Our hospital group's own workshop builds and maintains theatre equipment.
We need a robotic table for spinal surgery: an operating table on a lifting column, with a powered arm that holds the guide for the surgeon's awl. Patients lie prone, and their breathing moves the spine under the tool.

1. We will build 40 a year. The cost aim is €45,000 a table, with tooling spread over the first two years.
2. Patients weigh up to 135 kg. The table must not tip with that whole weight on either end.
3. It raises and lowers the patient by at least 200 mm and stays put without power.
4. The spine stays still while chest and belly move 20 mm from crest to trough, at 12 breaths a minute.
5. The arm serves 700 mm along the table and 150 mm across, from one side, without being remounted. It carries 0.5 kg at the guide and takes a 4 mm awl, which the surgeon slides by hand.
6. Under that load the guide stays within 1 mm of the planned line. It holds its place if the power fails.
7. The face is supported with the airway free, and breathing gas connects at 22 mm to ISO 5356-1.
8. Each side has a rail for accessory clamps of the 25 x 10 mm section, carrying 10 kg.
9. A display stands upright at the foot end and survives a push of 100 N at its top edge.
10. Parked, it fits within 2.5 m long, 1.0 m wide and 2.0 m high. It weighs no more than 300 kg and rolls on a level floor.
11. It runs from a 230 V outlet at up to 600 W, will be assessed to IEC 60601-1, and has an emergency stop beside the arm.
12. Everything outside is wiped with disinfectant. Staff rest hands and hoses on whatever level lies under the patient, so that level is padded.

**Design reasoning**

**What breathing and body weight ask**

1. *Load cases.* The patient weighs 135 × 9.81 = 1,324 N. At the head tip, 1.2 m from the column, that makes 1.6 kN m, which sizes the column, frame and feet. Breathing of ±10 mm at 0.2 Hz peaks at 2π × 0.2 × 10 = 12.6 mm/s.

**Keeping the spine still**

2. *A field of 46 powered cells, not air cushions.* A cushion's height changes with its load, so it cannot hold the spine at a set height. Each cell is a bought self-locking actuator with a load cell: 60 N, 15 mm/s, 110 mm stroke. Together they give 46 × 60 = 2,760 N, twice the patient. From the mattress surface every cell can go at least 21 mm down and 37 mm up.
3. *Tilting pads.* Hexagonal TPU pads, 55 mm across flats at 60 mm pitch, snap on the cells' 10 mm balls. A foam mattress surrounds them.
4. *The price is height.* The 140 mm cell cases stand below the deck, above a padded lower top. The deck therefore never goes below 958 mm.

**Standing on a narrow column**

5. *Square tubes, not a machined telescopic column.* This serves the cost aim. A 120 mm stainless tube runs inside a 140 mm one on eight acetal glides, and peelable shims take up the tubes' tolerances. At its cable hole the inner tube sees 1.6 kN m / 73,700 mm³ = 22 MPa. Fully raised, the glides are 156 mm apart and bear about 10 kN on 96 × 50 mm, or 2 MPa.
6. *Lift.* Even counting the base, it raises (240 + 135) × 9.81 = 3,680 N. With the patient over the cells' middle, glide friction at 0.2 adds 0.4 × (1,324 × 375 + 2,354 × 86) / 156 = 1,790 N. The self-locking actuator gives 6,000 N over 220 mm.
7. *Frame.* Two 40 × 80 × 3 mm steel spines carry the end load: 1,324 × 1,133 / 27,900 = 54 MPa, plus the table's own weight.
8. *Feet beyond the rollers.* With the arm footward, the centre of mass is an estimated 34 mm headward of the column. It lies 274 mm inside the foot-end roller, while the foot tip is 757 mm outside it. As 135 × 757 exceeds 240 × 274, the rollers alone would let it tip. Two 25 mm steel outriggers put levelling feet at 650 mm headward and 500 mm footward. A patient on a corner and half the table put (135 + 120) × 9.81 = 2,500 N on one foot: 2,500 × 334 / 9,500 = 88 MPa.

**Reaching the spine from one side**

9. *An arm on a traverse under the tray's rim.* A bought six-axis arm would take a large part of €45,000. From a fixed base it would also need √(350² + 413²) = 541 mm to reach the midline at both ends of the 700 mm. On a traverse, the distance stays 413 mm.
10. *Axes.* A post lifts, a shoulder swings boom and beam over the patient, and a slide in the beam moves the small arm across. Need against rated output, with masses estimated:
 - Traverse: friction only; 220 N.
 - Post: 12 kg, 118 N; 220 N.
 - Shoulder, at its lowest and with the small arm taken as stretched level: 9.81 × (5 × 0.42 + 2 × 0.7 + 0.5 × 0.89) = 39 N m. Motor and gear give 0.5 × 120 × 0.75 = 45 N m, and the reducer bears 51 on average.
 - Cross slide, beam tilted 60°: 2.5 × 9.81 × sin 60° = 21 N; 120 N.
 - Pitch: 9.81 × (1.02 × 0.144 + 0.5 × 0.312) = 3.0 N m; 3.2 N m, and the reducer bears 3.3. Roll and wrist use the same cartridge at shorter levers.
 - Tool roll: the guide sits on its axis; 0.6 N m. Without a brake, the awl's angle could slip when the power fails. Ahead of the 100:1 gear, 0.6 / 100 = 0.006 N m holds it, so a small spring-applied brake is enough. It makes the drive and the hand 12 mm longer, which pitch's sum includes.
11. *Stiffness.* Strain-wave gears and crossed-roller bearings keep play out of the four main joints. The aluminium mast beside the post sees 39,000 / 5,890 = 7 MPa, and two dowels fix its place on the carriage.
12. *Links.* Boom and beam are milled 6061. The small links are printed PA12, because pitch has only 0.2 N m to spare. Their seats are bored 0.08 mm under the 36 mm cartridges.

**Head and foot ends**

13. *Hollow PA6 mouldings.* Rotational moulds suit 40 a year better than injection moulds. The head unit holds the brow rest, mask, two 22 mm ports, controller and battery; the chin rest stands on the deck. At the foot, a 12 mm aluminium post carries the display: 100 N × 461 mm / 2,275 mm³ = 20 MPa. A steel plate backs the 5 mm moulded wall.

**Power and cables**

14. A medical supply feeds 24 V to everything. The buses and controller draw 20.1 A, or 482 W. The stop button on the pedestal opens two relays in series. A rolling loop of flat cable follows the traverse; beyond it, the bus runs through the hollow joints.

**Making 40 a year**

- Base plate, ears, outriggers, clamp and screen plates: laser-cut steel, drilled and tapped as needed.
- Frame: sawn tube, welded and painted.
- Tray beams: aluminium extrusions, because one section carries rim, deck ledge and threads.
- Cell pads: injection-moulded; 1,840 a year pay for the tool.
- Mattress, bolster and the lower top's pads: moulded foam with its own skin. Face pads: pressed foam.
- Pedestal covers, face rests, small links: nylon powder printing, with no tools.
- Joint housings, hubs, shafts: turned, except the shoulder housing, which is milled from a block. In each motor housing, the seats for bearing, stator and shield are bored in one set-up.
- Bought: actuators, servo screws, rails, motors, gears, bearings, brakes, encoders, supply, controller, battery, displays.

**Assembly and service**

1. Weld the inner column to the base plate. Add rollers, ears, outriggers, feet, supply, lift and hoods.
2. Fit the upper glides to the column, lower the welded table frame over them, then fit the lower glides from below.
3. Build the tray with rail and carriage, and bolt it on six posts.
4. Add head unit, foot board, cells, deck, mattress and display.
5. Build each joint's gear from the output backward. Press its rotor bearings aside, while the motor housing is open at both ends, so that no press force crosses the balls. The end shield slips on and is bonded.
6. Fit post, shoulder, boom, beam and small arm, threading the cable before each cap closes. A warmed link releases its cartridge for service.

**Check against the brief**

1. Cost: not costed; quotes must settle it before release. Square tubes, rotational moulds and our own arm serve it.
2. Tipping: met on estimated masses. It takes 240 × 534 / 497 = 258 kg at the foot tip and 240 × 564 / 553 = 245 kg at the head tip, with the feet down. With them up, 240 × 274 / 757 = 87 kg at the foot tip overturns it; a warning switch on the feet is still to be added. The end mouldings under a seated person are to be tested.
3. Lift: met, 220 mm, self-locking. The lowest deck height of 958 mm is high for short surgeons, and the top neither tilts nor flexes. The hospital must say whether steps for them and a fixed top will do.
4. Breathing: speed and stroke met; stillness of the spine, and the cells' wear at 12 × 60 = 720 breaths an hour, to be tested.
5. Arm: reach met, 820 mm along and 182 mm across; guide bore 4.05 mm. Carrying 0.5 kg: met on estimated masses, with least to spare at pitch and shoulder. Pitch needs 3.0 of its 3.2 N m; if weighed parts need more, it takes lighter links or a larger cartridge.
6. Within 1 mm: the sag of gears, links and rails is to be worked out, then tested. Holding without power: met, as each of the eight arm axes has a spring-applied brake: 0.09 × 100 = 9 N m at pitch, 0.9 × 120 = 108 N m at the shoulder. Pitch's load must be checked again on weighed parts.
7. Face and airway: 22 mm connection met; the rests leave 840 − 727 = 113 mm open for nose and mouth; free breathing and comfort to be tested.
8. Accessory rails: section met. Flat on the frame, they would have just 0.5 mm behind them for a clamp's jaw, and the tray's edge would block an upright. They therefore stand on edge, on spacers welded to the frame's sides: 95 mm is free behind them, and at 275 + 95 = 370 mm from the middle they are 20 mm outside the rim. Strength: met for a weight straight down, even at a rail's end, with 98 × 340 / 300 × 105 / 785 = 15 MPa in one spacer, of S235's 235. Clamp fit and loads that reach out past the rim are to be tested. On the arm's side, an upright accessory beside the trunk would stand in the pedestal's path, which ends at 600 − 358 + 136 = 378 mm footward of the column. That rail is therefore beside the legs and starts at 750 − 190 = 560 mm. The 182 mm between them leaves room for a leg, which needs 180 mm by ISO 13854, but not for a trunk, which needs 500 mm. Welding may use up the 2 mm to spare, so the rail must start slightly further footward. From 1,003 − 227 = 776 mm up, the pedestal meets the trunk of anyone who stands there. With an upright on that rail, it must therefore move footward only while someone who sees the gap holds a button; this is still to be programmed and tested.
9. Display: post met at 20 MPa, of 6061-T6's 240; moulded wall and the 3 mm screen back above the post to be tested.
10. Size: met, about 2.21 × 0.90 × 1.73 m. Mass: 240 kg estimated, to be weighed. Rolling: met lengthwise only, since the rollers do not steer. Question to the hospital: must it also turn corners, on swivel castors? The feet rise just 9 mm, so ramps over about 1.8° are out.
11. Power: 482 W before supply losses, so met in use if the supply's data sheet shows at least 482 / 600 = 80% efficiency; with the battery charging as well, to be tested. Stop: met. IEC 60601-1: to be tested.
12. Padding: met on the lower top, with 58 mm of foam. Missed on the deck, which is bare for 433 + 70 = 503 mm between mattress and bolster, and beyond the bolster; it needs foam mats there. Resistance to disinfectant: to be tested.

design.py (build123d, millimetres) builds the pieces and their assembly, and ends with product, the parts list, where each made piece names the folder of its shop programs. Its other words: bodies: what moves as one, the first standing still; joins: how the copies of a body hold; joints: a tree, each at 0 in the pose drawn; stops: copies that meet at the end of a range; couples: gears, screws, belts and cables; cables: drawn only; order: each copy with the way it comes from, and how far; show: about six seconds of the product at work; carries: the load of its use; yearly: how many are made in a year; spec: the ratings, loads, sizes and flows of such a product; drives: what moves each axis; tools: tool points with their payload. Part 1 of 5:

FILE: design.py
"""Spinal surgery table: a tray with a field of support cells and a guide arm, on a column table."""

import math
from functools import cache
from types import SimpleNamespace as Sizes

from build123d import *


UP, DOWN, FOOTWARD, HEADWARD, FAR, NEAR = (0, 0, 1), (0, 0, -1), (1, 0, 0), (-1, 0, 0), (0, 1, 0), (0, -1, 0)
SIDES = (-1, 1)
CUT = Mode.SUBTRACT
CLEAR = {2: 2.2, 2.5: 2.7, 3: 3.4, 4: 4.5, 5: 5.5, 6: 6.6, 8: 9, 10: 11, 12: 13.5}  # clearance holes
HEAD = {2: 3.8, 2.5: 4.5, 3: 5.5, 4: 7, 5: 8.5, 6: 10, 8: 13, 10: 16, 12: 18}  # ISO 4762 heads
SUNK = 2.24  # ISO 10642 head over thread
PRINT_WALL = 2.5
HOOK = Sizes(thick=1.6, width=6, barb=0.9, play=0.25)  # snap hooks of the printed covers

# Base
BASE_X, BASE_HALF, BASE_Z, BASE_T = (-340, 196), 190, 25, 20
WING_LENGTH, WING_HALF = 48, 240
FEET_X, OUTRIGGER_T, OUTRIGGER_Z, OUTRIGGER_TOE, ACCESS_D = (-650, 500), 25, (15, 65), 25, 11  # the table stands on its feet in use
COVER_TOP, COVER_T, COVER_SEAM, COVER_DROP, COVER_TAB = 160, 3, -113, 114, 40
COVER_SCREW_X = (-250, -150, -70, 110)
WHEEL_D, WHEEL_W, AXLE_OUT = 80, 24, 44
ROLLER_D, ROLLER_WALL, ROLLER_HALF = 50, 2, 214
WHEEL_SPIGOT = 20
EAR_T, EAR_SCREW_X, PIN_D, PIN_SEAT = 8, (56, 80), 20, 16
COLUMN_COLLAR, COLLAR_SCREW = (212, 200, 12), 82
SUPPLY, SUPPLY_X = (100, 190, 45), -230
INLET_AT, EARTH_AT, HOOD_EARTH_X, HOOD_EARTH_Z, CAP_EARTH = (-200, 100), (-150, 150), (-135, -90), 75, (-8, 44)

# Column
INNER, INNER_WALL, INNER_TOP = 120, 5, 633
OUTER, OUTER_WALL, OUTER_Z = 140, 4, 246
GLIDE, GLIDE_PITCH, GLIDE_SINK, SHIM = (96, 50, 4.9), 50, 1, 1  # the shims are peeled to suit the tubes
CLAD_T, CLAD_LENGTH, CAP_T = 1.5, 340, 12
LIFT, LIFT_CASE, LIFT_PISTON, LIFT_BOLTS = (-45, 175), (70, 500), 265, 50  # at its lowest, 29 stay free over the collar
COLUMN_CABLE, COLUMN_HOLE = (-42, 0), (24, 50)

# Table top
FRAME_Z, FRAME_H, FRAME_HALF, BAR_W, TUBE_WALL = 683, 40, 275, 30, 3
SECTIONS = ((-762, 312), (334, 930))
CROSS_X, SPINE, SPINE_END = (-740, -120, 280, 530, 880), (40, 80), 902
HINGE_BLOCK, HINGE_X = (106, 30, 25), 73  # the sections are welded rigid under the tray
BOARD_T, PAD_HALF, PAD_T, PAD_EDGE = 4, 255, 58, 30
SIDE_RAIL, RAIL_X, RAIL_STUDS, RAIL_SPACER = (380, 25, 10), (750, 40), 150, (20, 95)  # 25 x 10 European side rails, on edge; the near one is beside the legs
TRAY_POST_D, TRAY_POST_Y = 40, 180

# Tray: heights count from the deck
DECK_Z, DECK_T, DECK_HALF = 1003, 4, 261.5
HEAD_X, FOOT_X = -770, 560
TRAY_HALF, WELL_HALF, RIM_Z, SKIRT_Z = 350, 265, 18, -90
CEILING_Z, SKIRT_Y, WEB_Y, WEB_Z, LIP = 4, 345, 292, -183, (20, 6)
MEMBER_T, MEMBER_Z, MEMBER_LEGS, MEMBER_POST = 2.5, -153, (55, 40), 30
MEMBERS = ((HEAD_X, 1), (-90, -1), (FOOT_X, -1))
MEMBER_END_Z, MEMBER_END_IN = (-72, -32), 24
END_BOLTS = [(side * 200, z) for side in SIDES for z in (-120, -40)]
END_CABLE_Z, BEAM_CABLE, CORD_AT = -100, (279.5, -60), (-301, -78)
DECK_SCREWS = [(x, side * 253) for x in (-640, -370, -100, 510) for side in SIDES]
FAIRING_R = 45

# Support cells and mattress
CELL_PITCH, CELL_X, CELL_ROWS = 60, -375, (7, 6, 7, 6, 7, 6, 7)
CELL_CASE, CELL_ROD, CELL_BALL, CELL_SPAN = (30, 140), 20, 10, (60, 170)
CELL_PAD, CELL_PAD_Z, CELL_TILT = 55, (3, 9), 26
CELL_PLATE_T, CELL_PLATE_HALF = 10, 205
MATTRESS_Y = (0, 70, 130, 190, 235, 264)
MATTRESS = {  # x: heights at those distances from the middle
    -670: (147, 149, 147, 135, 116, 104),
    -610: (142, 145, 147, 142, 128, 116),
    -545: (127, 130, 137, 147, 152, 150),
    -480: (112, 116, 130, 157, 182, 186),
    -400: (99, 105, 123, 160, 197, 204),
    -280: (92, 97, 116, 157, 197, 205),
    -150: (92, 85, 95, 143, 189, 199),
    -70: (87, 64, 68, 125, 176, 190),
}
BOLSTER, BOLSTER_X = (164, 500, 94), 515

# Head unit: lengths count from its joint with the tray, but CHIN_X from the column
SHELL_WALL, SHELL_COVE = 5, 2
HEAD_ROWS = (  # height, front, corner radius, bow of the front
    (-335, 325, 50, 12000),
    (-203, 325, 50, 12000),
    (-83, 433, 130, 1400),
    (-11, 433, 130, 1400),
    (132, 297, 140, 1100),
)
HEAD_WELL = (208, 262, 65, 1010)  # front, half width, corner radius, bow
RIM_T, PANEL, PANEL_AT, PANEL_SCREW = 25, (134, 52, 5), (-77, 304), 45
PLINTH_T, PLINTH_FLOOR, PLINTH_RIM = 25, 8, 32
PLINTH_SCREWS = [(x, side * y) for x, y in ((-60, 334), (-260, 334), (-308, 120), (-16, 120)) for side in SIDES]
CONTROLLER, CONTROLLER_AT = (130, 180, 50), (-215, 190)
BATTERY, BATTERY_AT = (80, 180, 75), (-240, -190)
SAFETY_BOARD, SAFETY_AT, SAFETY_RISE = (130, 80), (-130, 0), 8
SAFETY_PLUGS = {"supply": (-43, 14), "battery": (-43, -12), "stop": (-26, -31), "controller": (-2, -31),
                "lift": (44, 27), "cells": (44, 9), "traverse": (44, -9), "arm": (44, -27)}
HEAD_BUTTONS, HEAD_BUTTON_Z, LIGHT_BAR, LIGHT_BAR_Z = (-12, -25, -38), 119, (125, 22, 4), -250
BROW_X, BROW, BROW_DISH, BROW_SCREW = -120, (100, 290, 132), ((38, 0, 190), 101, 8), 105
CHIN_X, CHIN, CHIN_DISH, CHIN_SCREW = -702, (50, 132, 132), ((-28, 0, 134), 47, 6), 36
PORT_X, PORT_Z, PORT_D = -30, 53, 22  # ISO 5356-1 breathing connector, 22 mm

# Foot board and display: lengths count from its joint with the tray
FOOT_LENGTH, FOOT_R, FOOT_TOP, FOOT_WELL, RAMP = 425, 150, 117, (345, 70), (60, 200)
KEEL_IN, KEEL_Z = 25, -115
FOOT_HATCH, FOOT_HATCH_X, PLATE_T = (220, 380), 170, 6
SCREEN_Z, SCREEN_T, SCREEN_ARC, SCREEN_SILL = (169, 539), 3, 86, 16
SCREEN_CAP, CAP_FROM, FOOT_TRIM = (75, 12), 237, (28, 6)
SCREEN_POST, SCREEN_POST_Z = (12, 108), (-70, 420)
SCREEN_SCREW_Y, SCREEN_FOOT_Z, SCREEN_HEAD_Z, SCREEN_CABLE_Z = 36, (-50, 90), (230, 400), (-30, 300)

# Rails (HGH20CA, MGN15C, MGW12H) and ball screws, catalogue sizes
RAIL_20 = Sizes(width=20, height=17.5, total=30, gap=4.6, block=(77.5, 44), pattern=(36, 32), thread=5, deep=6, bolt=5, pitch=60, floor=9)
RAIL_15 = Sizes(width=15, height=10, total=16, gap=4, block=(42, 32), pattern=(20, 25), thread=3, deep=4, bolt=3, pitch=40, floor=5.5)
RAIL_WIDE = Sizes(width=24, height=8, total=14, gap=3.4, block=(60.4, 40), pattern=(28, 28), thread=3, deep=3.6, bolt=4, pitch=40, floor=3.5)
SERVO_40 = Sizes(frame=40, body=37, length=125, pilot=30, bolts=46, thread=4, screw=12, lead=4, nut=(22, 27), flange=(42, 30, 8), nut_bolts=32,
                 bracket=(44, 15), foot=(25, 12), foot_thread=5, foot_y=15, flange_t=6)
SERVO_28 = Sizes(frame=28, body=25, length=54, pilot=22, bolts=32, thread=3, screw=8, lead=2, nut=(14, 12), flange=(27, 18, 4), nut_bolts=21,
                 bracket=(32, 8), foot=(14, 6), foot_thread=3, foot_y=10, flange_t=4)

# Traverse, under the rim
TRAVERSE, TRACK_Y, TRACK_Z = (-220, 600), -318.5, -65
CARRIAGE_X, CARRIAGE_HALF, CARRIAGE_LEG, CARRIAGE_BAR, CARRIAGE_Z = -329, 112, 39, 14.5, -173
CARRIAGE_BLOCKS = CARRIAGE_HALF - RAIL_20.block[0] / 2
TRACK_SCREWS = [CARRIAGE_X + RAIL_20.pitch * k for k in range(-5, 12)]
LEDGE, LOOP_X, CLIP_AT = (3, 2), 85, (20, -351, -121)  # the flat cables stand on ledges and roll in a loop
TRACK_ENDS = (CARRIAGE_X - CARRIAGE_HALF + TRAVERSE[0], CARRIAGE_X + CARRIAGE_HALF + TRAVERSE[1])

# Pedestal and post: sizes count from the post's axis and the deck
POST_AT, POST, POST_WALL, POST_Z, POST_LIFT = (-358, -413), 64, 5, (-163, 335), (-40, 120)
POST_BLOCK_Z, POST_RAIL_SCREWS, POST_MOTOR_Z, POST_MOUNT_T = (-132, -71), range(-181, 60, RAIL_WIDE.pitch), 134, 14
POST_HOLE = (14, (-15, -POST / 2, -105))
MAST_T, MAST_Y, MAST_TOP, MAST_SCREW_Z, MAST_FOOT_Y = 16, (-22, 25), 80, (-149, -122), (-10, 14)
MAST_DOWEL, MAST_DOWEL_Z = (8, 24), (-162, -109)  # m6 pins, captive in blind H7 holes
STAND, SOLE_T, SOLE_SCREWS = (40, 8, 230), 10, ((-24, -22), (-24, 22), (39, 0))
STAY_Y, SHELL_STAY_Z, COWL_STAY_Z = 13, 9, 64
SPIGOT_SCREWS = [(y, z) for y in (-14, 14) for z in (302, 322)]
PEDESTAL_ROWS = (  # height, half width, front, back, corner radius, bow of the front
    (-227, 95, 103, 53, 26, 260),
    (-140, 91, 99, 53, 28, 260),
    (-58, 87, 94, 53, 32, 260),
    (30, 81, 80, 52, 34, 300),
    (97, 67, 62, 47, 28, 400),
    (147, 46, 45, 41, 16, 600),
    (179, 39, 39, 39, 10, 900),
)
CREASE = ((-130, -98), (13, 54))
TOUCH, TOUCH_AT, TOUCH_LEAN = (55, 88), (0, -78, 48), 15.5
DOOR, DOOR_Z, KEY_AT = (92, 128), -145, (-42, -64)
DOOR_LAP, STRIKE_Y = 6, (-90, -84)
CHEEK_X, CHEEK_Y, CHEEK_Z = (72, 136), (-44, 95), (-177, -93)
STOP_AT, STOP_TUBE, STOP_Z = (-57, -9), 34, (64, 196)
STOP_THREAD = (22, 1, 16)  # M22 x 1 of a 22 mm button

# Joint cartridges: depths count back from the output face; bolts are (count, circle, thread); a pressing ring's thread is (diameter, pitch)
SMALL = Sizes(ratio=100, outside=36, bore=3.1, pilot=(8, 1.5), flange=(26, 3.6), step=18.5, cross=(15, 26), cross_z=(4.5, 9.5), seal=(31, 3.8), boss_z=11.5,
              cup=(20.6, 24), cup_room=21.8, spline=(21, 30), spline_z=(19.5, 24.5), split=23, wall_z=30.5, ball=(6, 13, 5), ball_ring=8.2, lip=11,
              shaft=8, shaft_bore=3.4, flat=2.65, room=29.6, stator=(17.6, 31), stator_z=(33, 43), shield=32, shield_z=(44, 50), brake=29, brake_z=58,
              encoder_z=62, out_bolts=(4, 21.5, 2), flex_bolts=(6, 10.5, 2), spline_bolts=(8, 25.5, 2), rear_bolts=(2, 23, 2), lead_r=12, side_z=27.5,
              ring_thread=(29, 0.5), ring_bore=24.4, ring_z=6.2, ring_slot=(2, 0.8))
LARGE = Sizes(ratio=120, outside=68, bore=8.1, pilot=(20, 2), flange=(52, 7), step=34, cross=(30, 55), cross_z=(8, 18), seal=(62, 6), boss_z=21,
              cup=(44, 44.5), cup_room=46, spline=(44.6, 60), spline_z=(38.5, 45), split=43, wall_z=53, ball=(12, 21, 5), ball_ring=14.9, lip=18,
              shaft=15, shaft_bore=9, flat=5.5, room=61, stator=(34, 64), stator_z=(57, 71), shield=66, shield_z=(72, 79), brake=48, brake_z=91,
              encoder_z=96, out_bolts=(6, 42, 5), flex_bolts=(6, 19, 5), spline_bolts=(16, 54, 3), rear_bolts=(3, 40, 3), lead_r=28,
              ring_thread=(60, 1), ring_bore=52.6, ring_z=11, ring_slot=(4, 1.2))
BOND, SEAT, PCB_T, SHOULDER_BOARD, BOARD_GAP, CAP_SCREW_Z = 0.03, 0.008, 1.6, 60, 2, 3.5
NOSE_LEAD = 0.3  # leads the wave generator onto the rotor shaft and its flat
OUTPUT_RING, OUTPUT_RING_GAP = (30, 1.2), 0.3  # the shoulder encoder's second track, on the wire tube
WIRE_TUBE_LENGTH = LARGE.encoder_z + OUTPUT_RING_GAP + OUTPUT_RING[1]
SHOULDER_PLUGS = {"bus": (11, 20), "motor": (11, -21), "brake": (21, -12), "encoder": (21, 11)}

# Shoulder, boom and beam
SHOULDER_Z, BARREL_D, SPIGOT = 378, 84, 45
BOOM_ANGLE, BOOM_DEPTH, BOOM_Z, BOOM_EDGE, BOOM_CAP_T = 39, 53, (-42, 8), 4, 7
TONGUE_Y, TONGUE_END, TONGUE_SCREWS = (201, 231), 341, [(x, side * 14) for x in (303, 327) for side in SIDES]
BOOM_POCKET, BOOM_COVER_U, BOOM_CAP_R = (68, 322, 35, 44), (62, 186, 310), 35
BEAM_Y, BEAM_W, BEAM_Z, BEAM_H, BEAM_UNDER, BEAM_WALL = (-147, 281), 148, 1601, 36, 31, 4
BEAM_RIB, BEAM_BOSSES = 26, [(side * 36, y) for side in SIDES for y in (-125, 259)]
BEAM_LIGHT, DOME_D, DOME_Z, DOME_COLLAR = (-60, 168), 72, 60, (64, 24)
DOME_LOCK_Z = 16.5
CROSS_Y, CROSS_SLIDE, SLIDER_HALF, SLIDER_T, SLIDER_Z, SLIDER_SCREW, SLIDER_CABLE = 103, (-135, 47), 40, 6.5, -34, 33, -24.5
CROSS_SCREW, CROSS_MOTOR_Y, CROSS_RAIL_SCREWS = (42, 7), -45, range(-57, 184, RAIL_15.pitch)

# Small arm
PITCH_Z, PITCH_OUT, PITCH_ANGLE, ROLL_ANGLE = 1535, 29, 38, -42
BLOCK, BLOCK_Y, BARREL_R, LINK_FLOOR = (150, 58), (10, 30, 32), 23.5, 4
SEAT_GRIP = 0.08  # the links' seats are bored to a light press
UPPER_LENGTH, UPPER_Z, RING_D, RING_Z = 96, -19, 62, (-20, -13)
UPPER_ROWS = ((8, 38), (30, 42), (52, 45), (60, 56), (66, 62), (75.5, 62))  # length, diameter
FOREARM_ROWS = ((0, 0, -5, 0, 26), (0, 0, 8, 0, 26), (1, 3, 28, 10, 25.5), (4, 15, 54, 22, 22.5), (7, 27, 76, 26, 18), (8, 35, 93, 26, 15))  # centre, lean, radius
WRIST_AT, WRIST_LEAN, WRIST_ANGLE, WRIST_BACK = (46, 36, 95), 26, -86, 74
HAND_ROWS = ((8, -18, 13, 21), (24, -19, 14.5, 20), (42, -24, 16, 17.5), (66, -26, 14.5, 14.5), (88, -26, 12.5, 12.5))  # length, middle, half width, half height
TOOL_DRIVE, SLEEVE, GUIDE, GUIDE_Z = (20, 60), (22, 21), (22, 14, 16), 33
AWL_D, AWL_OUT, AWL_NECK, AWL_POINT = 4, 98, 28, (0.6, 9)
AWL_TANG, AWL_FLAT, GUIDE_SPIGOT, TOOL_SCREW_Z, COLLAR_SCREW_Z, CAP_HOOK, WASHER = 28, (1.4, 12), (8, 4.5, 3), 20, -7, (20.4, 5, 11), (15, 27, 1)


# Ways of building that many pieces share


def facing(normal, points):
    """Places whose z points along normal: a hole or a screw goes in against it."""
    return [Plane(point, z_dir=normal).location for point in points]


def bolt_circle(bolts, z=0, first=0):
    count, across = bolts[:2]
    turns = [math.radians(first + 360 * k / count) for k in range(count)]
    return [(across / 2 * math.cos(a), across / 2 * math.sin(a), z) for a in turns]


def corners(x, y, z=0):
    return [(i * x, j * y, z) for i in SIDES for j in SIDES]


def outline(points, plane=Plane.XY):
    """A closed sketch through (x, y) or (x, y, corner radius)."""
    with BuildSketch(plane) as sketch:
        with BuildLine():
            Polyline(*[p[:2] for p in points], close=True)
        make_face()
        for x, y, radius in (p for p in points if len(p) > 2):
            fillet(sketch.vertices().sort_by_distance((x, y, 0))[0], radius)
    return sketch.sketch


def prism(sketch, way, length, mode=Mode.ADD):
    extrude(sketch, amount=length, dir=way, mode=mode)


def turned(points, mode=Mode.ADD):
    """Revolves (diameter, z) or (diameter, z, chamfer) about z."""
    ring, path = [Vector(p[0] / 2, p[1]) for p in points], []
    for k, point in enumerate(points):
        near = (ring[k - 1], ring[(k + 1) % len(ring)])
        path += [ring[k] + (other - ring[k]).normalized() * point[2] for other in near] if len(point) > 2 else [ring[k]]
    revolve(outline([(p.X, p.Y) for p in path], Plane.XZ), Axis.Z, mode=mode)


def block(x, y, z, mode=Mode.ADD):
    with Locations([tuple(sum(span) / 2 for span in (x, y, z))]):
        Box(*(abs(span[1] - span[0]) for span in (x, y, z)), mode=mode)


def rod(d, z, at=(0, 0), mode=Mode.ADD):
    with Locations([(*at, sum(z) / 2)]):
        Cylinder(d / 2, abs(z[1] - z[0]), mode=mode)


def slab(size, radius, z, at=(0, 0), mode=Mode.ADD):
    """A rounded rectangle between two heights; a radius of None gives round ends."""
    with BuildSketch(Plane.XY.offset(z[0])) as sketch, Locations([at]):
        if radius is None:
            SlotOverall(max(size[:2]), min(size[:2]), rotation=90 * (size[1] > size[0]))
        else:
            RectangleRounded(*size[:2], radius)
    extrude(sketch.sketch, amount=z[1] - z[0], mode=mode)


def hexagons(across_flats, z, places=((0, 0),), mode=Mode.ADD):
    with BuildSketch(Plane.XY.offset(z[0])) as sketch, Locations(*places):
        RegularPolygon(across_flats / 2, 6, major_radius=False, rotation=30)
    extrude(sketch.sketch, amount=z[1] - z[0], mode=mode)


def holes(d, depth, places, mode=CUT):
    with Locations(*places):
        Cylinder(d / 2, depth, align=(Align.CENTER, Align.CENTER, Align.MAX), mode=mode)


def sunk_holes(thread, depth, places, deeper=0, mode=CUT):
    holes(CLEAR[thread], depth, places, mode)
    with Locations(*places):
        Cone(thread / 2, SUNK * thread / 2 + deeper, (SUNK - 1) * thread / 2 + deeper, align=(Align.CENTER, Align.CENTER, Align.MAX), mode=mode)


def counterbored_holes(thread, depth, sink, places):
    holes(CLEAR[thread], depth, places)
    holes(math.ceil(HEAD[thread] + 0.4), sink, places)


def cable_way(d, start, end):
    holes(d, (Vector(end) - Vector(start)).length, facing(Vector(start) - Vector(end), [start]))


def hook(length):
    """A snap hook that hangs from z = 0. Its barb faces +x, with a lead-in of 23 degrees and a return of 60."""
    side = [(-HOOK.thick, 0), (0, 0), (0, -length), (HOOK.barb, -length - 0.5), (HOOK.barb, -length - 1), (-0.4, -length - 4), (-HOOK.thick, -length - 4)]
    with BuildPart() as part:
        prism(outline(side, Plane.XZ.offset(HOOK.width / 2)), FAR, HOOK.width)
    return part.part


def hook_room(length):
    back, across = -HOOK.thick - 1, (-HOOK.width / 2 - 0.3, HOOK.width / 2 + 0.3)
    with BuildPart() as part:
        block((back, HOOK.play), across, (-length, 0))
        block((back, HOOK.barb + 0.3), across, (-length - 4.5, -length))
    return part.part


def flange(out, reach, span, leg, t):
    """Folds an edge of a sheet down, its outer face at reach; the inside radius is one thickness."""
    along, root = Vector(abs(out[1]), abs(out[0]), 0), reach - 2 * t - 1
    plane = Plane(along * span[0], x_dir=out, z_dir=Vector(out).cross(Vector(UP)))
    prism(outline([(root, 0), (reach, 0, 2 * t), (reach, -leg), (reach - t, -leg), (reach - t, -t, t), (root, -t)], plane), along, span[1] - span[0])


def dee(back, front, half, corner, bow, plane, back_radius=0):
    """A plan with a straight back at x = back, and a bowed front with round corners at x = -front."""
    centre, y = bow - front, half - corner
    x = centre - math.sqrt((bow - corner) ** 2 - y**2)
    meet = (centre + (x - centre) * bow / (bow - corner), y * bow / (bow - corner))
    with BuildSketch(plane) as sketch:
        with BuildLine():
            Polyline((x, -half), (back, -half), (back, half), (x, half))
            RadiusArc((x, half), meet, -corner)
            ThreePointArc(meet, (-front, 0), (meet[0], -meet[1]))
            RadiusArc((meet[0], -meet[1]), (x, -half), -corner)
        make_face()
        if back_radius:
            fillet(sketch.vertices().group_by(Axis.X)[-1], back_radius)
    return sketch.sketch


def box_tube(size, wall, z):
    slab(size, 2 * wall, z)
    slab((size[0] - 2 * wall, size[1] - 2 * wall), wall, z, mode=CUT)


def round_the_column(places):
    return [Rot(Z=90 * k) * at for k in range(4) for at in places]


def creases(part):
    """The edges where two faces meet at about a right angle."""
    sides = [(edge, [face for face in part.faces() if edge in face.edges()]) for edge in part.edges()]
    return [edge for edge, faces in sides if len(faces) == 2 and faces[0].normal_at(edge @ 0.5).get_angle(faces[1].normal_at(edge @ 0.5)) > 60]


def top_edges(part):
    return part.faces().filter_by(Plane.XY).sort_by(Axis.Z)[-1].outer_wire().edges()


# Standard parts


def socket(across_flats, z):
    with BuildSketch(Plane.XY.offset(z[0])) as sketch:
        RegularPolygon(across_flats / 2, 6, major_radius=False)
    extrude(sketch.sketch, amount=z[1] - z[0], mode=CUT)


@cache
def cap_screw(d, length):
    with BuildPart() as part:
        turned([(0, -length), (d, -length, d / 10), (d, 0), (HEAD[d], 0), (HEAD[d], d, d / 10), (0, d)])
        socket(0.8 * d, (0.45 * d, d))
    return part.part


@cache
def button_screw(d, length):
    with BuildPart() as part:
        turned([(0, -length), (d, -length, d / 10), (d, 0), (1.9 * d, 0), (1.9 * d, 0.08 * d), (1.55 * d, 0.33 * d), (0.8 * d, 0.55 * d), (0, 0.55 * d)])
        socket(0.62 * d, (0.2 * d, d))
    return part.part


@cache
def sunk_screw(d, length):
    with BuildPart() as part:
        turned([(0, -length), (d, -length, d / 10), (d, (1 - SUNK) * d / 2), (SUNK * d, 0), (0, 0)])
        socket(0.62 * d, (-0.44 * d, 0))
    return part.part


@cache
def tapping_screw(d, length):
    with BuildPart() as part:
        turned([(0, -length), (0.2 * d, -length), (d, 0.8 * d - length), (d, 0), (1.9 * d, 0), (1.9 * d, 0.48 * d), (1.24 * d, 0.83 * d), (0, 0.83 * d)])
    return part.part


@cache
def set_screw(d, length):
    with BuildPart() as part:
        turned([(0, -length), (d, -length, 0.12 * d), (d, 0), (0, 0)])
        socket(d / 2, (-0.65 * d, 0))
    return part.part


@cache
def dowel(d, length):
    with BuildPart() as part:
        turned([(0, 0), (d, 0, d / 10), (d, length, d / 10), (0, length)])
    return part.part


@cache
def nut(d, across_flats, height):
    with BuildPart() as part:
        hexagons(across_flats, (0, height))
        rod(d, (0, height), mode=CUT)
    return part.part


@cache
def insert(d, length):
    with BuildPart() as part:
        rod(d + 1, (-length, 0))
        rod(d, (-length, 0), mode=CUT)
    return part.part


@cache
def ring(bore, outside, width):
    with BuildPart() as part:
        rod(outside, (0, width))
        rod(bore, (0, width), mode=CUT)
    return part.part


@cache
def strip(length, width, thickness):
    with BuildPart() as part:
        slab((length, width), None, (0, thickness))
    return part.part


def grommet(hole, wall):
    with BuildPart() as part:
        turned([(hole - 4, 1.5), (hole + 4, 1.5, 0.7), (hole + 4, 0), (hole, 0), (hole, -wall), (hole + 2, -wall), (hole - 1, -wall - 1.5), (hole - 4, -wall - 1.5)])
    return part.part


def case_holes(size):
    return corners(size[0] / 2 - 12, size[1] / 2 - 15)


def unit_case(size, fins):
    """A bought electronics case with four M4 threads underneath."""
    with BuildPart() as part:
        slab(size, 4, (0, size[2]))
        with Locations([(0, 0, size[2])]), GridLocations(size[0] / (fins + 1), 0, fins, 1):
            Box(4, size[1] - 20, 8, mode=CUT)
        holes(4, 8, facing(DOWN, case_holes(size)))
    return part.part


def rail_section(rail, play=0):
    half, top = rail.width / 2 + play, rail.height + play
    side = [(half, -play), (half, 0.5 * top), (half - 1.5, 0.62 * top), (half - 1.5, 0.72 * top), (half, 0.84 * top), (half, top)]
    return side + [(-y, z) for y, z in reversed(side)]


def profile_rail(rail, span, screws):
    with BuildPart() as part:
        prism(outline(rail_section(rail), Plane.YZ.offset(span[0])), FOOTWARD, span[1] - span[0])
        counterbored_holes(rail.bolt, rail.height, rail.height - rail.floor, facing(UP, [(x, 0, rail.height) for x in screws]))
    return part.part


def block_holes(rail, z=0):
    return corners(rail.pattern[0] / 2, rail.pattern[1] / 2, z)


def rail_block(rail):
    length, width = rail.block
    with BuildPart() as part:
        block((-length / 2, length / 2), (-width / 2, width / 2), (rail.gap, rail.total))
        prism(outline(rail_section(rail, 0.04), Plane.YZ.offset(-length)), FOOTWARD, 2 * length, CUT)
        holes(rail.thread, rail.deep + 1, facing(UP, block_holes(rail, rail.total)))
    return part.part


def servo_holes(servo, z=0):
    return bolt_circle((4, servo.bolts), z, 45)


def nut_holes(servo, z=0):
    return corners(servo.nut_bolts / 2 * math.cos(math.radians(30)), servo.nut_bolts / 4, z)


def servo_motor(servo):
    """The case; its shaft is the ball screw, which leaves along +z."""
    with BuildPart() as part:
        slab((servo.frame, servo.frame), 2, (-servo.flange_t, 0))
        turned([(0, -servo.length), (servo.body, -servo.length, 1.5), (servo.body, -1), (servo.pilot - 0.05, -1), (servo.pilot - 0.05, 2, 0.3), (0, 2)])
        rod(servo.screw + 0.06, (-10, 2), mode=CUT)
        rod(servo.body / 2 + 0.5, (-servo.length / 2 - 0.05, -9.95), mode=CUT)
        holes(CLEAR[servo.thread], servo.flange_t, facing(UP, servo_holes(servo)))
    return part.part


def ball_screw(servo, length, end):
    """Rotor and screw in one; end is the (diameter, length) of its journal or stop collar."""
    rotor = servo.body / 2
    with BuildPart() as part:
        turned([(0, -servo.length / 2), (rotor, -servo.length / 2), (rotor, -10), (servo.screw, -10), (servo.screw, length), (end[0], length),
                (end[0], length + end[1], 0.5), (0, length + end[1])])
    return part.part


def ball_nut(servo):
    across, flats, thick = servo.flange
    with BuildPart() as part:
        rod(across, (0, thick))
        block((-across, across), (-flats / 2, flats / 2), (0, thick), Mode.INTERSECT)
        rod(servo.nut[0], (-servo.nut[1], 0))
        rod(servo.screw + 0.06, (-servo.nut[1], thick), mode=CUT)
        holes(CLEAR[servo.thread], thick, facing(DOWN, nut_holes(servo)))
    return part.part


# Base

BASE_TOP = BASE_Z + BASE_T
AXLE_X = (BASE_X[0] - AXLE_OUT, BASE_X[1] + AXLE_OUT)
OUTRIGGER_Y = WING_HALF + EAR_T + OUTRIGGER_T / 2
FEET = [(x, side * OUTRIGGER_Y) for x in FEET_X for side in SIDES]
WHEEL_SCREWS = [side * (ROLLER_HALF - WHEEL_SPIGOT / 2) for side in SIDES]
EAR_HOLES = [(axle + way * x, side) for axle, way in zip(AXLE_X, (1, -1)) for x in EAR_SCREW_X for side in SIDES]


def make_base_plate():
    start, end = BASE_X
    side = [(start, WING_HALF, 2), (start + WING_LENGTH, WING_HALF, 2), (start + WING_LENGTH, BASE_HALF, 10),
            (end - WING_LENGTH, BASE_HALF, 10), (end - WING_LENGTH, WING_HALF, 2), (end, WING_HALF, 2)]
    with BuildPart() as part:
        prism(outline(side + [(x, -y, r) for x, y, r in reversed(side)]), UP, BASE_T)
        holes(CLEAR[6], BASE_T, facing(DOWN, bolt_circle((4, LIFT_BOLTS))))
        holes(CLEAR[4], BASE_T, facing(DOWN, [(SUPPLY_X + x, y) for x, y, _ in case_holes(SUPPLY)]))
        holes(5, 12, facing(UP, [(*EARTH_AT, BASE_T)]))
        for x, side in EAR_HOLES:
            holes(8, 15, facing((0, side, 0), [(x, side * WING_HALF, BASE_T / 2)]))
        for side in SIDES:
            holes(4, 10, facing((0, side, 0), [(x, side * BASE_HALF, BASE_T / 2) for x in COVER_SCREW_X]))
    return part.part


def levelling_foot():
    with BuildPart() as part:
        turned([(0, 0), (50, 0, 1), (50, 6), (22, 10), (12, 10), (12, 54, 1), (0, 54)])
        hexagons(17, (10, 16))
    return part.part


def make_ear():
    length, low = AXLE_OUT + WING_LENGTH, BASE_Z - WHEEL_D / 2
    with BuildPart() as part:
        prism(outline([(-24, low - 5, 16), (length, low - 5, 4), (length, 72, 6), (length - 14, 72, 6), (-24, 14, 16)]), UP, EAR_T)
        rod(PIN_SEAT, (0, EAR_T), mode=CUT)
        holes(CLEAR[8], EAR_T, facing(DOWN, [(x, low + BASE_T / 2) for x in EAR_SCREW_X]))
    return part.part


def make_outrigger():
    """Runs along the base, outside the ears, and tapers to a toe for a levelling foot at each end."""
    (head, foot), toe, screw_z = FEET_X, OUTRIGGER_TOE, BASE_Z + BASE_T / 2
    under, over = ([(head - toe, tip, 4), (head + toe, tip, 50), *[(x, middle, 50) for x in AXLE_X], (foot - toe, tip, 50), (foot + toe, tip, 4)]
                   for tip, middle in zip((BASE_Z, BASE_TOP), OUTRIGGER_Z))
    with BuildPart() as part:
        prism(outline(under + over[::-1]), UP, OUTRIGGER_T)
        holes(CLEAR[8], OUTRIGGER_T, facing(DOWN, [(x, screw_z) for x, side in EAR_HOLES if side > 0]))
        holes(ACCESS_D, OUTRIGGER_T, facing(DOWN, [(x, screw_z) for x in COVER_SCREW_X]))  # for the hood screws and their driver
        holes(12, BASE_T, facing(FAR, [(x, BASE_TOP, OUTRIGGER_T / 2) for x in FEET_X]))
    return part.part


def make_stub_pin():
    with BuildPart() as part:
        turned([(0, -EAR_T), (PIN_SEAT - 0.1, -EAR_T, 1.5), (PIN_SEAT - 0.1, 0), (PIN_D - 0.15, 0), (PIN_D - 0.15, 30, 1), (0, 30)])
    return part.part


def make_wheel():
    spigot, hub = ROLLER_D - 2 * ROLLER_WALL - 0.3, WING_HALF - ROLLER_HALF - 1
    with BuildPart() as part:
        turned([(PIN_D, -WHEEL_SPIGOT, 0.5), (spigot, -WHEEL_SPIGOT, 1), (spigot, 0), (WHEEL_D, 0, 3), (WHEEL_D, WHEEL_W, 3), (34, WHEEL_W), (34, hub), (PIN_D, hub, 0.5)])
        holes(4, spigot / 2, facing(NEAR, [(0, -spigot / 2, -WHEEL_SPIGOT / 2)]))
    return part.part


def make_roller_tube():
    with BuildPart() as part:
        rod(ROLLER_D, (-ROLLER_HALF, ROLLER_HALF))
        rod(ROLLER_D - 2 * ROLLER_WALL, (-ROLLER_HALF, ROLLER_HALF), mode=CUT)
        holes(CLEAR[4], ROLLER_D / 2, facing(NEAR, [(0, -ROLLER_D / 2, z) for z in WHEEL_SCREWS]))
    return part.part


def base_cover(end, seam):
    """A folded hood from the seam to one end of the base, with tabs that reach down the plate's edges."""
    way, t, half = math.copysign(1, end), COVER_T, BASE_HALF + COVER_T
    span, screw_z = sorted((seam, end - way * t)), BASE_Z + BASE_T / 2 - COVER_TOP
    screws = [x for x in COVER_SCREW_X if span[0] < x < span[1]]
    block(span, (2 * t - half, half - 2 * t), (-t, 0))
    flange((way, 0, 0), abs(end) + t, (2 * t - half, half - 2 * t), COVER_DROP, t)
    for side in SIDES:
        flange((0, side, 0), half, span, COVER_DROP, t)
        for x in screws:
            block((x - COVER_TAB / 2, x + COVER_TAB / 2), (side * BASE_HALF, side * half), (screw_z - 8, -COVER_DROP))
        holes(CLEAR[4], t, facing((0, side, 0), [(x, side * half, screw_z) for x in screws]))
    holes(CLEAR[5], t, facing(FAR, [(x, half, HOOD_EARTH_Z - COVER_TOP) for x in HOOD_EARTH_X if span[0] < x < span[1]]))


def make_base_hood():
    with BuildPart() as part:
        base_cover(BASE_X[0], COVER_SEAM - 0.5)
        x, z, far = INLET_AT[0], INLET_AT[1] - COVER_TOP, (BASE_HALF - 1, BASE_HALF + COVER_T + 1)
        block((x - 24, x + 24), far, (z - 14, z + 14), CUT)  # IEC 60320 C14 inlet module
        holes(3, COVER_T, facing(FAR, [(x + side * 30, BASE_HALF + COVER_T, z) for side in SIDES]))
        for k in range(6):  # vents
            block((BASE_X[0] + 22 + 12 * k, BASE_X[0] + 26 + 12 * k), far, (-95, -25), CUT)
    return part.part


def make_column_hood():
    with BuildPart() as part:
        base_cover(BASE_X[1], COVER_SEAM + 0.5)
        slab((INNER + 4, INNER + 4), 10, (-COVER_T, 0), mode=CUT)
        holes(CLEAR[5], COVER_T, facing(UP, corners(COLLAR_SCREW, COLLAR_SCREW)))
    return part.part


def make_column_collar():
    with BuildPart() as part:
        slab(COLUMN_COLLAR, 4, (0, COLUMN_COLLAR[2]))
        slab((INNER + 2, INNER + 2), 10, (0, COLUMN_COLLAR[2]), mode=CUT)
        holes(5, 8.5, facing(DOWN, corners(COLLAR_SCREW, COLLAR_SCREW)))
    return part.part


def mains_inlet():
    with BuildPart() as part:
        slab((70, 34), 4, (0, 3))
        block((-23.5, 23.5), (-13.5, 13.5), (-32, 0))
        slab((24, 19), 3, (-14, 3), (-9, 0), CUT)
        slab((12, 19), 1, (3, 6), (14, 0))
        holes(CLEAR[3], 3, facing(DOWN, [(side * 30, 0) for side in SIDES]))
    return part.part


# Column

UPPER_GLIDE_Z, LOWER_GLIDE_Z = INNER_TOP - 28, OUTER_Z + 28


def glide_holes(across, z):
    return round_the_column(facing(FOOTWARD, [(across / 2, side * GLIDE_PITCH / 2, z) for side in SIDES]))


def make_inner_column():
    with BuildPart() as part:
        box_tube((INNER, INNER), INNER_WALL, (0, INNER_TOP - BASE_TOP))
        holes(5, INNER_WALL, glide_holes(INNER, UPPER_GLIDE_Z - BASE_TOP))
        holes(COLUMN_HOLE[0], INNER_WALL, facing(HEADWARD, [(-INNER / 2, 0, COLUMN_HOLE[1])]))
    return part.part


def make_outer_column():
    with BuildPart() as part:
        box_tube((OUTER, OUTER), OUTER_WALL, (0, FRAME_Z - OUTER_Z))
        sunk_holes(4, OUTER_WALL, glide_holes(OUTER, LOWER_GLIDE_Z - OUTER_Z), GLIDE_SINK)
    return part.part


def glide(thick=GLIDE[2]):
    block((-GLIDE[0] / 2, GLIDE[0] / 2), (-GLIDE[1] / 2, GLIDE[1] / 2), (0, thick))
    return [(side * GLIDE_PITCH / 2, 0, thick) for side in SIDES]


def glide_shim():
    with BuildPart() as part:
        holes(CLEAR[5], SHIM, facing(UP, glide(SHIM)))
    return part.part


def make_upper_glide():
    with BuildPart() as part:
        sunk_holes(5, GLIDE[2], facing(UP, glide()), GLIDE_SINK)
    return part.part


def make_lower_glide():
    with BuildPart() as part:
        holes(5, GLIDE[2], facing(UP, glide()))
    return part.part


def make_narrow_cladding():
    with BuildPart() as part:
        slab((59, CLAD_LENGTH), 2, (0, CLAD_T))
    return part.part


def make_wide_cladding():
    with BuildPart() as part:
        prism(outline([(-50, 18, 2), (10, 18, 2), (10, 0, 2), (50, 0, 2), (50, CLAD_LENGTH, 2), (-50, CLAD_LENGTH, 2)]), UP, CLAD_T)
    return part.part


def make_column_cap():
    with BuildPart() as part:
        slab((OUTER - 4, OUTER - 4), 6, (0, CAP_T))
        rod(CLEAR[12], (0, CAP_T), mode=CUT)
        rod(5, (0, CAP_T), CAP_EARTH, CUT)
        slab((32, 44), 10, (0, CAP_T), COLUMN_CABLE, CUT)
    return part.part


def lift_case():
    d, length = LIFT_CASE
    with BuildPart() as part:
        turned([(0, 0), (d, 0, 1), (d, 150, 2), (54, 150), (54, length, 2), (30.1, length), (30.1, LIFT_PISTON + 10 + LIFT[1]), (40.1, LIFT_PISTON + 10 + LIFT[1]),
                (40.1, LIFT_PISTON + LIFT[0]), (0, LIFT_PISTON + LIFT[0])])
        holes(6, 14, facing(DOWN, bolt_circle((4, LIFT_BOLTS))))
    return part.part


LIFT_ROD = FRAME_Z - BASE_TOP - LIFT_PISTON


def lift_rod():
    with BuildPart() as part:
        turned([(0, 0), (40, 0), (40, 10), (30, 10), (30, LIFT_ROD, 1), (12, LIFT_ROD), (12, LIFT_ROD - 22), (0, LIFT_ROD - 22)])
    return part.part


# Table top

FRAME_TOP = FRAME_Z + FRAME_H
SPINE_X = (HEAD_X, SPINE_END)  # the head unit leans on the spines
PAD_Z = FRAME_TOP + BOARD_T
POST_X = [x + way * MEMBER_POST for x, way in MEMBERS]
TRAY_POSTS = [(x, side * TRAY_POST_Y) for x in POST_X for side in SIDES]
TRAY_POST_H = DECK_Z + MEMBER_Z - PAD_Z
BAR_Y = FRAME_HALF - BAR_W / 2


def make_spine():
    with BuildPart() as part:
        box_tube(SPINE, TUBE_WALL, (0, SPINE_X[1] - SPINE_X[0]))
    return part.part


def make_cross_tube():
    half = FRAME_HALF - BAR_W
    with BuildPart() as part:
        box_tube((FRAME_H, FRAME_H), TUBE_WALL, (-half, half))
        holes(CLEAR[10], TUBE_WALL, facing(FAR, [(0, FRAME_H / 2, side * TRAY_POST_Y) for side in SIDES]))
        holes(HEAD[10] + 2, TUBE_WALL, facing(NEAR, [(0, -FRAME_H / 2, side * TRAY_POST_Y) for side in SIDES]))
        holes(COLUMN_HOLE[0], FRAME_H, facing(FOOTWARD, [(FRAME_H / 2, 0, 0)]))
    return part.part


def make_long_bar():
    start, end = SECTIONS[0]
    with BuildPart() as part:
        box_tube((BAR_W, FRAME_H), TUBE_WALL, (0, end - start))
    return part.part


def make_short_bar():
    with BuildPart() as part:
        box_tube((BAR_W, FRAME_H), TUBE_WALL, (0, SECTIONS[1][1] - SECTIONS[1][0]))
    return part.part


def make_hinge_block():
    with BuildPart() as part:
        Box(*HINGE_BLOCK, align=(Align.CENTER, Align.CENTER, Align.MAX))
    return part.part


def section_posts(section):
    return [(x - sum(section) / 2, y) for x, y in TRAY_POSTS if section[0] < x < section[1]]


def table_board(section):
    with BuildPart() as part:
        slab((section[1] - section[0], 2 * PAD_HALF), 10, (0, BOARD_T))
        holes(CLEAR[10], BOARD_T, facing(DOWN, section_posts(section)))
    return part.part


def table_pad(section):
    with BuildPart() as part:
        slab((section[1] - section[0], 2 * PAD_HALF), PAD_EDGE + 10, (0, PAD_T))
        fillet(top_edges(part), PAD_EDGE)
        for x, y in section_posts(section):
            at_end = x + (section[1] - section[0]) / 2 < 2 * TRAY_POST_D
            slab((TRAY_POST_D + 4 + 60 * at_end, TRAY_POST_D + 4), TRAY_POST_D / 2, (0, PAD_T), (x - 30 * at_end, y), CUT)
    return part.part


def make_body_board():
    return table_board(SECTIONS[0])


def make_leg_board():
    return table_board(SECTIONS[1])


def make_body_pad():
    return table_pad(SECTIONS[0])


def make_leg_pad():
    return table_pad(SECTIONS[1])


def make_side_rail():
    with BuildPart() as part:
        Box(*SIDE_RAIL, align=(Align.CENTER, Align.CENTER, Align.MIN))
        sunk_holes(6, SIDE_RAIL[2], facing(UP, [(side * RAIL_STUDS, 0, SIDE_RAIL[2]) for side in SIDES]))
    return part.part


def make_rail_spacer():
    d, length = RAIL_SPACER
    with BuildPart() as part:
        turned([(0, 0), (d, 0, 1), (d, length, 0.5), (0, length)])
        holes(6, 12, facing(UP, [(0, 0, length)]))
    return part.part


def make_tray_post():
    with BuildPart() as part:
        turned([(0, 0), (TRAY_POST_D, 0, 1), (TRAY_POST_D, TRAY_POST_H, 1), (0, TRAY_POST_H)])
        holes(10, 22, facing(DOWN, [(0, 0, 0)]) + facing(UP, [(0, 0, TRAY_POST_H)]))
    return part.part


# Tray

TRAY_LENGTH = FOOT_X - HEAD_X
LIP_PATH = [(WELL_HALF, -DECK_T - LIP[1], 1), (WELL_HALF - LIP[0], -DECK_T - LIP[1], 1), (WELL_HALF - LIP[0], -DECK_T, 1), (WELL_HALF, -DECK_T), (WELL_HALF, RIM_Z, 3), (TRAY_HALF, RIM_Z, 4)]
MEMBER_END_X = [x + way * MEMBER_END_IN for x, way in MEMBERS]
BRACKET_SCREWS = [(x + way * SERVO_40.foot[0] / 2, TRACK_Y + side * SERVO_40.foot_y) for x, way in zip(TRACK_ENDS, SIDES) for side in SIDES]


def tray_beam(side, outside, hollow):
    """An extruded side of the tray, with the threads for the deck and the cross members."""
    prism(outline([(side * p[0], *p[1:]) for p in LIP_PATH + outside], Plane.YZ), FOOTWARD, TRAY_LENGTH)
    prism(outline([(side * p[0], *p[1:]) for p in hollow], Plane.YZ), FOOTWARD, TRAY_LENGTH, CUT)
    holes(4, LIP[1], facing(UP, [(x - HEAD_X, y, -DECK_T) for x, y in DECK_SCREWS if y * side > 0]))
    holes(6, 6, facing((0, -side, 0), [(x - HEAD_X, side * WELL_HALF, z) for x in MEMBER_END_X for z in MEMBER_END_Z]))


def make_rail_beam():
    inside, (out, thick) = WELL_HALF + 6, LEDGE
    outer_ledge = [(SKIRT_Y - out, SKIRT_Z, 0.6), (SKIRT_Y - out, SKIRT_Z + thick, 0.6), (SKIRT_Y, SKIRT_Z + thick, 0.6)]
    inner_ledge = [(WEB_Y, SKIRT_Z + thick, 0.6), (WEB_Y + out, SKIRT_Z + thick, 0.6), (WEB_Y + out, SKIRT_Z, 0.6), (WEB_Y, SKIRT_Z, 0.6)]
    with BuildPart() as part:
        tray_beam(-1, [(TRAY_HALF, SKIRT_Z, 2), *outer_ledge, (SKIRT_Y, CEILING_Z, 2), (WEB_Y, CEILING_Z, 2), *inner_ledge, (WEB_Y, WEB_Z, 3), (WELL_HALF, WEB_Z, 3)],
                  [(inside, WEB_Z + 4, 2), (WEB_Y - 4, WEB_Z + 4, 2), (WEB_Y - 4, RIM_Z - 6, 2), (inside, RIM_Z - 6, 2)])
        holes(5, 9, facing(DOWN, [(x - HEAD_X, y, CEILING_Z) for x, y in BRACKET_SCREWS + [(x, TRACK_Y) for x in TRACK_SCREWS]]))
        holes(12, 4, facing(NEAR, [(TRAY_LENGTH - 40, -WEB_Y, SKIRT_Z - 12)]))
    return part.part

def make_plain_beam():
    inside = WELL_HALF + 6
    with BuildPart() as part:
        tray_beam(1, [(TRAY_HALF, SKIRT_Z, 4), (WELL_HALF, SKIRT_Z, 3)],
                  [(inside, SKIRT_Z + 4, 2), (TRAY_HALF - 4, SKIRT_Z + 4, 2), (TRAY_HALF - 4, RIM_Z - 4, 2), (inside, RIM_Z - 4, 2)])
    return part.part


def make_cross_member():
    t, top_half = MEMBER_T, WELL_HALF - LIP[0] - 5
    half, low = WELL_HALF - 2 * t, MEMBER_Z + 2 * t
    with BuildPart() as part:
        block((-half, half), (low, -14), (-t, 0))
        block((-top_half, top_half), (low, -DECK_T - 2 * t), (-t, 0))
        flange(FAR, -DECK_T, (-top_half, top_half), MEMBER_LEGS[0], t)
        flange(NEAR, -MEMBER_Z, (-half, half), MEMBER_LEGS[0], t)
        for side in SIDES:
            flange((side, 0, 0), WELL_HALF, (SKIRT_Z + 2, -14), MEMBER_LEGS[1], t)
            holes(CLEAR[6], t, facing((side, 0, 0), [(side * WELL_HALF, z, -MEMBER_END_IN) for z in MEMBER_END_Z]))
        holes(CLEAR[10], t, facing(NEAR, [(side * TRAY_POST_Y, MEMBER_Z, -MEMBER_POST) for side in SIDES]))
        holes(22, t, facing(FAR, [(side * TRAY_POST_Y, -DECK_T, -MEMBER_POST) for side in SIDES]))
        holes(CLEAR[6], t, facing(UP, END_BOLTS))
        rod(30, (-t, 0), (0, END_CABLE_Z), CUT)
    return part.part


def make_deck():
    start, end = HEAD_X + 1, FOOT_X + FOOT_WELL[0] - 3.5
    with BuildPart() as part:
        prism(outline([(start, -DECK_HALF, 2), (end, -DECK_HALF, FOOT_WELL[1] - 3.5), (end, DECK_HALF, FOOT_WELL[1] - 3.5), (start, DECK_HALF, 2)]), DOWN, DECK_T)
        slab((7 * CELL_PITCH + 10, 390), 20, (-DECK_T, 0), (CELL_X, 0), CUT)
        sunk_holes(4, DECK_T, facing(UP, DECK_SCREWS))
        holes(CLEAR[4], DECK_T, facing(UP, [(CHIN_X, side * CHIN_SCREW) for side in SIDES]))
    return part.part


def fairing(width):
    """A cove between a beam and the head unit."""
    with BuildPart() as part:
        block((0, FAIRING_R - 9), (-width / 2, width / 2), (0, FAIRING_R - 9))
        holes(2 * FAIRING_R, width, facing(FAR, [(FAIRING_R, width / 2, FAIRING_R)]))
    return part.part


def make_upper_fairing():
    return fairing(TRAY_HALF - WELL_HALF - 4)


def make_lower_fairing():
    return fairing(24)


# Support cells and mattress

CELL_PLATE_Z = MEMBER_Z + MEMBER_T
CELL_Z = CELL_PLATE_Z + CELL_PLATE_T
CELL_STROKE = CELL_SPAN[1] - CELL_SPAN[0]
CELLS = [((k - (count - 1) / 2) * CELL_PITCH, (row - 3) * CELL_PITCH * math.sin(math.radians(60))) for row, count in enumerate(CELL_ROWS) for k in range(count)]


def between(stations, values, at):
    k = max(0, min(len(stations) - 2, sum(s <= at for s in stations) - 1))
    return values[k] + (values[k + 1] - values[k]) * (at - stations[k]) / (stations[k + 1] - stations[k])


def mattress_height(x, y):
    return between(list(MATTRESS), [between(MATTRESS_Y, row, abs(y)) for row in MATTRESS.values()], CELL_X + x)


def cell_height(x, y):
    """The height of the ball under a pad that lies flush with the mattress."""
    return round(mattress_height(x, y)) - CELL_PAD_Z[1]


def cell_lean(x, y):
    step = CELL_PITCH / 2
    slope = Vector(mattress_height(x + step, y) - mattress_height(x - step, y), mattress_height(x, y + step) - mattress_height(x, y - step)) / CELL_PITCH
    slope /= max(1, slope.length / math.tan(math.radians(CELL_TILT)))
    return Plane((CELL_X + x, y, cell_height(x, y)), x_dir=(1, 0, slope.X), z_dir=(-slope.X, -slope.Y, 1)).location


def make_cell_plate():
    start, end = MEMBERS[0][0] + 8 - CELL_X, MEMBERS[1][0] - 8 - CELL_X
    with BuildPart() as part:
        slab((end - start, 2 * CELL_PLATE_HALF), 10, (0, CELL_PLATE_T), ((start + end) / 2, 0))
        slab((110, 270), 20, (0, CELL_PLATE_T), (start + 90, 0), CUT)
        holes(10, CELL_PLATE_T, facing(DOWN, CELLS))
        holes(CLEAR[10], CELL_PLATE_T, facing(DOWN, [(x - CELL_X, y) for x, y in TRAY_POSTS[:4]]))
    return part.part


def cell_case():
    with BuildPart() as part:
        hexagons(CELL_CASE[0], (0, CELL_CASE[1]))
        rod(10, (-CELL_PLATE_T, 0))
        rod(CELL_ROD + 4.1, (6, 16 + CELL_STROKE), mode=CUT)
        rod(CELL_ROD + 0.1, (6, CELL_CASE[1]), mode=CUT)
    return part.part


def cell_rod():
    """Long-stroke tube, collar, short-stroke stage and ball."""
    low = CELL_Z + 6 - CELL_SPAN[0]
    with BuildPart() as part:
        turned([(0, low), (CELL_ROD + 4, low), (CELL_ROD + 4, low + 10), (CELL_ROD, low + 10), (CELL_ROD, -34), (25, -34), (25, -29), (13, -29), (13, -15), (5, -13), (5, 0), (0, 0)])
        Sphere(CELL_BALL / 2)
    return part.part


def make_cell_pad():
    with BuildPart() as part:
        hexagons(CELL_PAD, CELL_PAD_Z)
        chamfer(top_edges(part), 1)
        rod(17, (-2.5, CELL_PAD_Z[0]))
        Sphere(CELL_BALL / 2 + 0.02, mode=CUT)
    return part.part


def mattress_section(x, heights):
    top = [(-y, z) for y, z in zip(MATTRESS_Y[:0:-1], heights[:0:-1])] + list(zip(MATTRESS_Y, heights))
    with BuildSketch(Plane.YZ.offset(x - CELL_X)) as sketch:
        with BuildLine():
            add(Edge.make_spline(top, parameters=[y for y, _ in top]))
            Polyline(top[-1], (top[-1][0], 0), (top[0][0], 0), top[0])
        make_face()
    return sketch.sketch


def make_mattress():
    with BuildPart() as part:
        loft([mattress_section(x, heights) for x, heights in MATTRESS.items()])
        hexagons(CELL_PITCH + 6, (-1, 300), CELLS, CUT)
    return part.part


def make_bolster():
    length, width, height = BOLSTER
    with BuildPart() as part:
        prism(outline([(-length / 2, 0), (length / 2, 0), (length / 2 - 18, height, 52), (18 - length / 2, height, 52)], Plane.XZ.offset(width / 2)), FAR, width)
        fillet([e for face in part.faces().filter_by(Plane.XZ) for e in face.edges() if e.center().Z > 1], 14)
    return part.part


# Head unit

HEAD_LOW, HEAD_HIGH = HEAD_ROWS[0][0], HEAD_ROWS[-1][0]
PLINTH_Z = HEAD_LOW - PLINTH_T
PANEL_SCREWS = [(PANEL_AT[0] + i * PANEL_SCREW, j * PANEL_AT[1]) for i in SIDES for j in SIDES]
SAFETY_HOLES = corners(SAFETY_BOARD[0] / 2 - 5, SAFETY_BOARD[1] / 2 - 5)
SHELL_INSERTS = facing(DOWN, [(*at, HEAD_LOW) for at in PLINTH_SCREWS]) + facing(UP, [(*at, HEAD_HIGH) for at in PANEL_SCREWS])
HEAD_CABLES = ((0, FRAME_Z + FRAME_H / 2 - DECK_Z, 24), (0, END_CABLE_Z, 24), (-BEAM_CABLE[0], BEAM_CABLE[1], 12), (*BEAM_CABLE, 12), (*CORD_AT, 12))


def head_plan(row, z, inset=0):
    _, front, corner, bow = row
    return dee(-inset, front - inset, TRAY_HALF - inset, corner - inset, bow - inset, Plane.XY.offset(z))


def well_plan(z, grown=0):
    return dee(50, *(size + grown for size in HEAD_WELL), Plane.XY.offset(z))


def head_well(grown):
    with BuildPart() as part:
        prism(well_plan(-grown, grown), UP, 200)
        fillet(part.edges().group_by(Axis.Z)[0], 8 + grown)
    return part.part
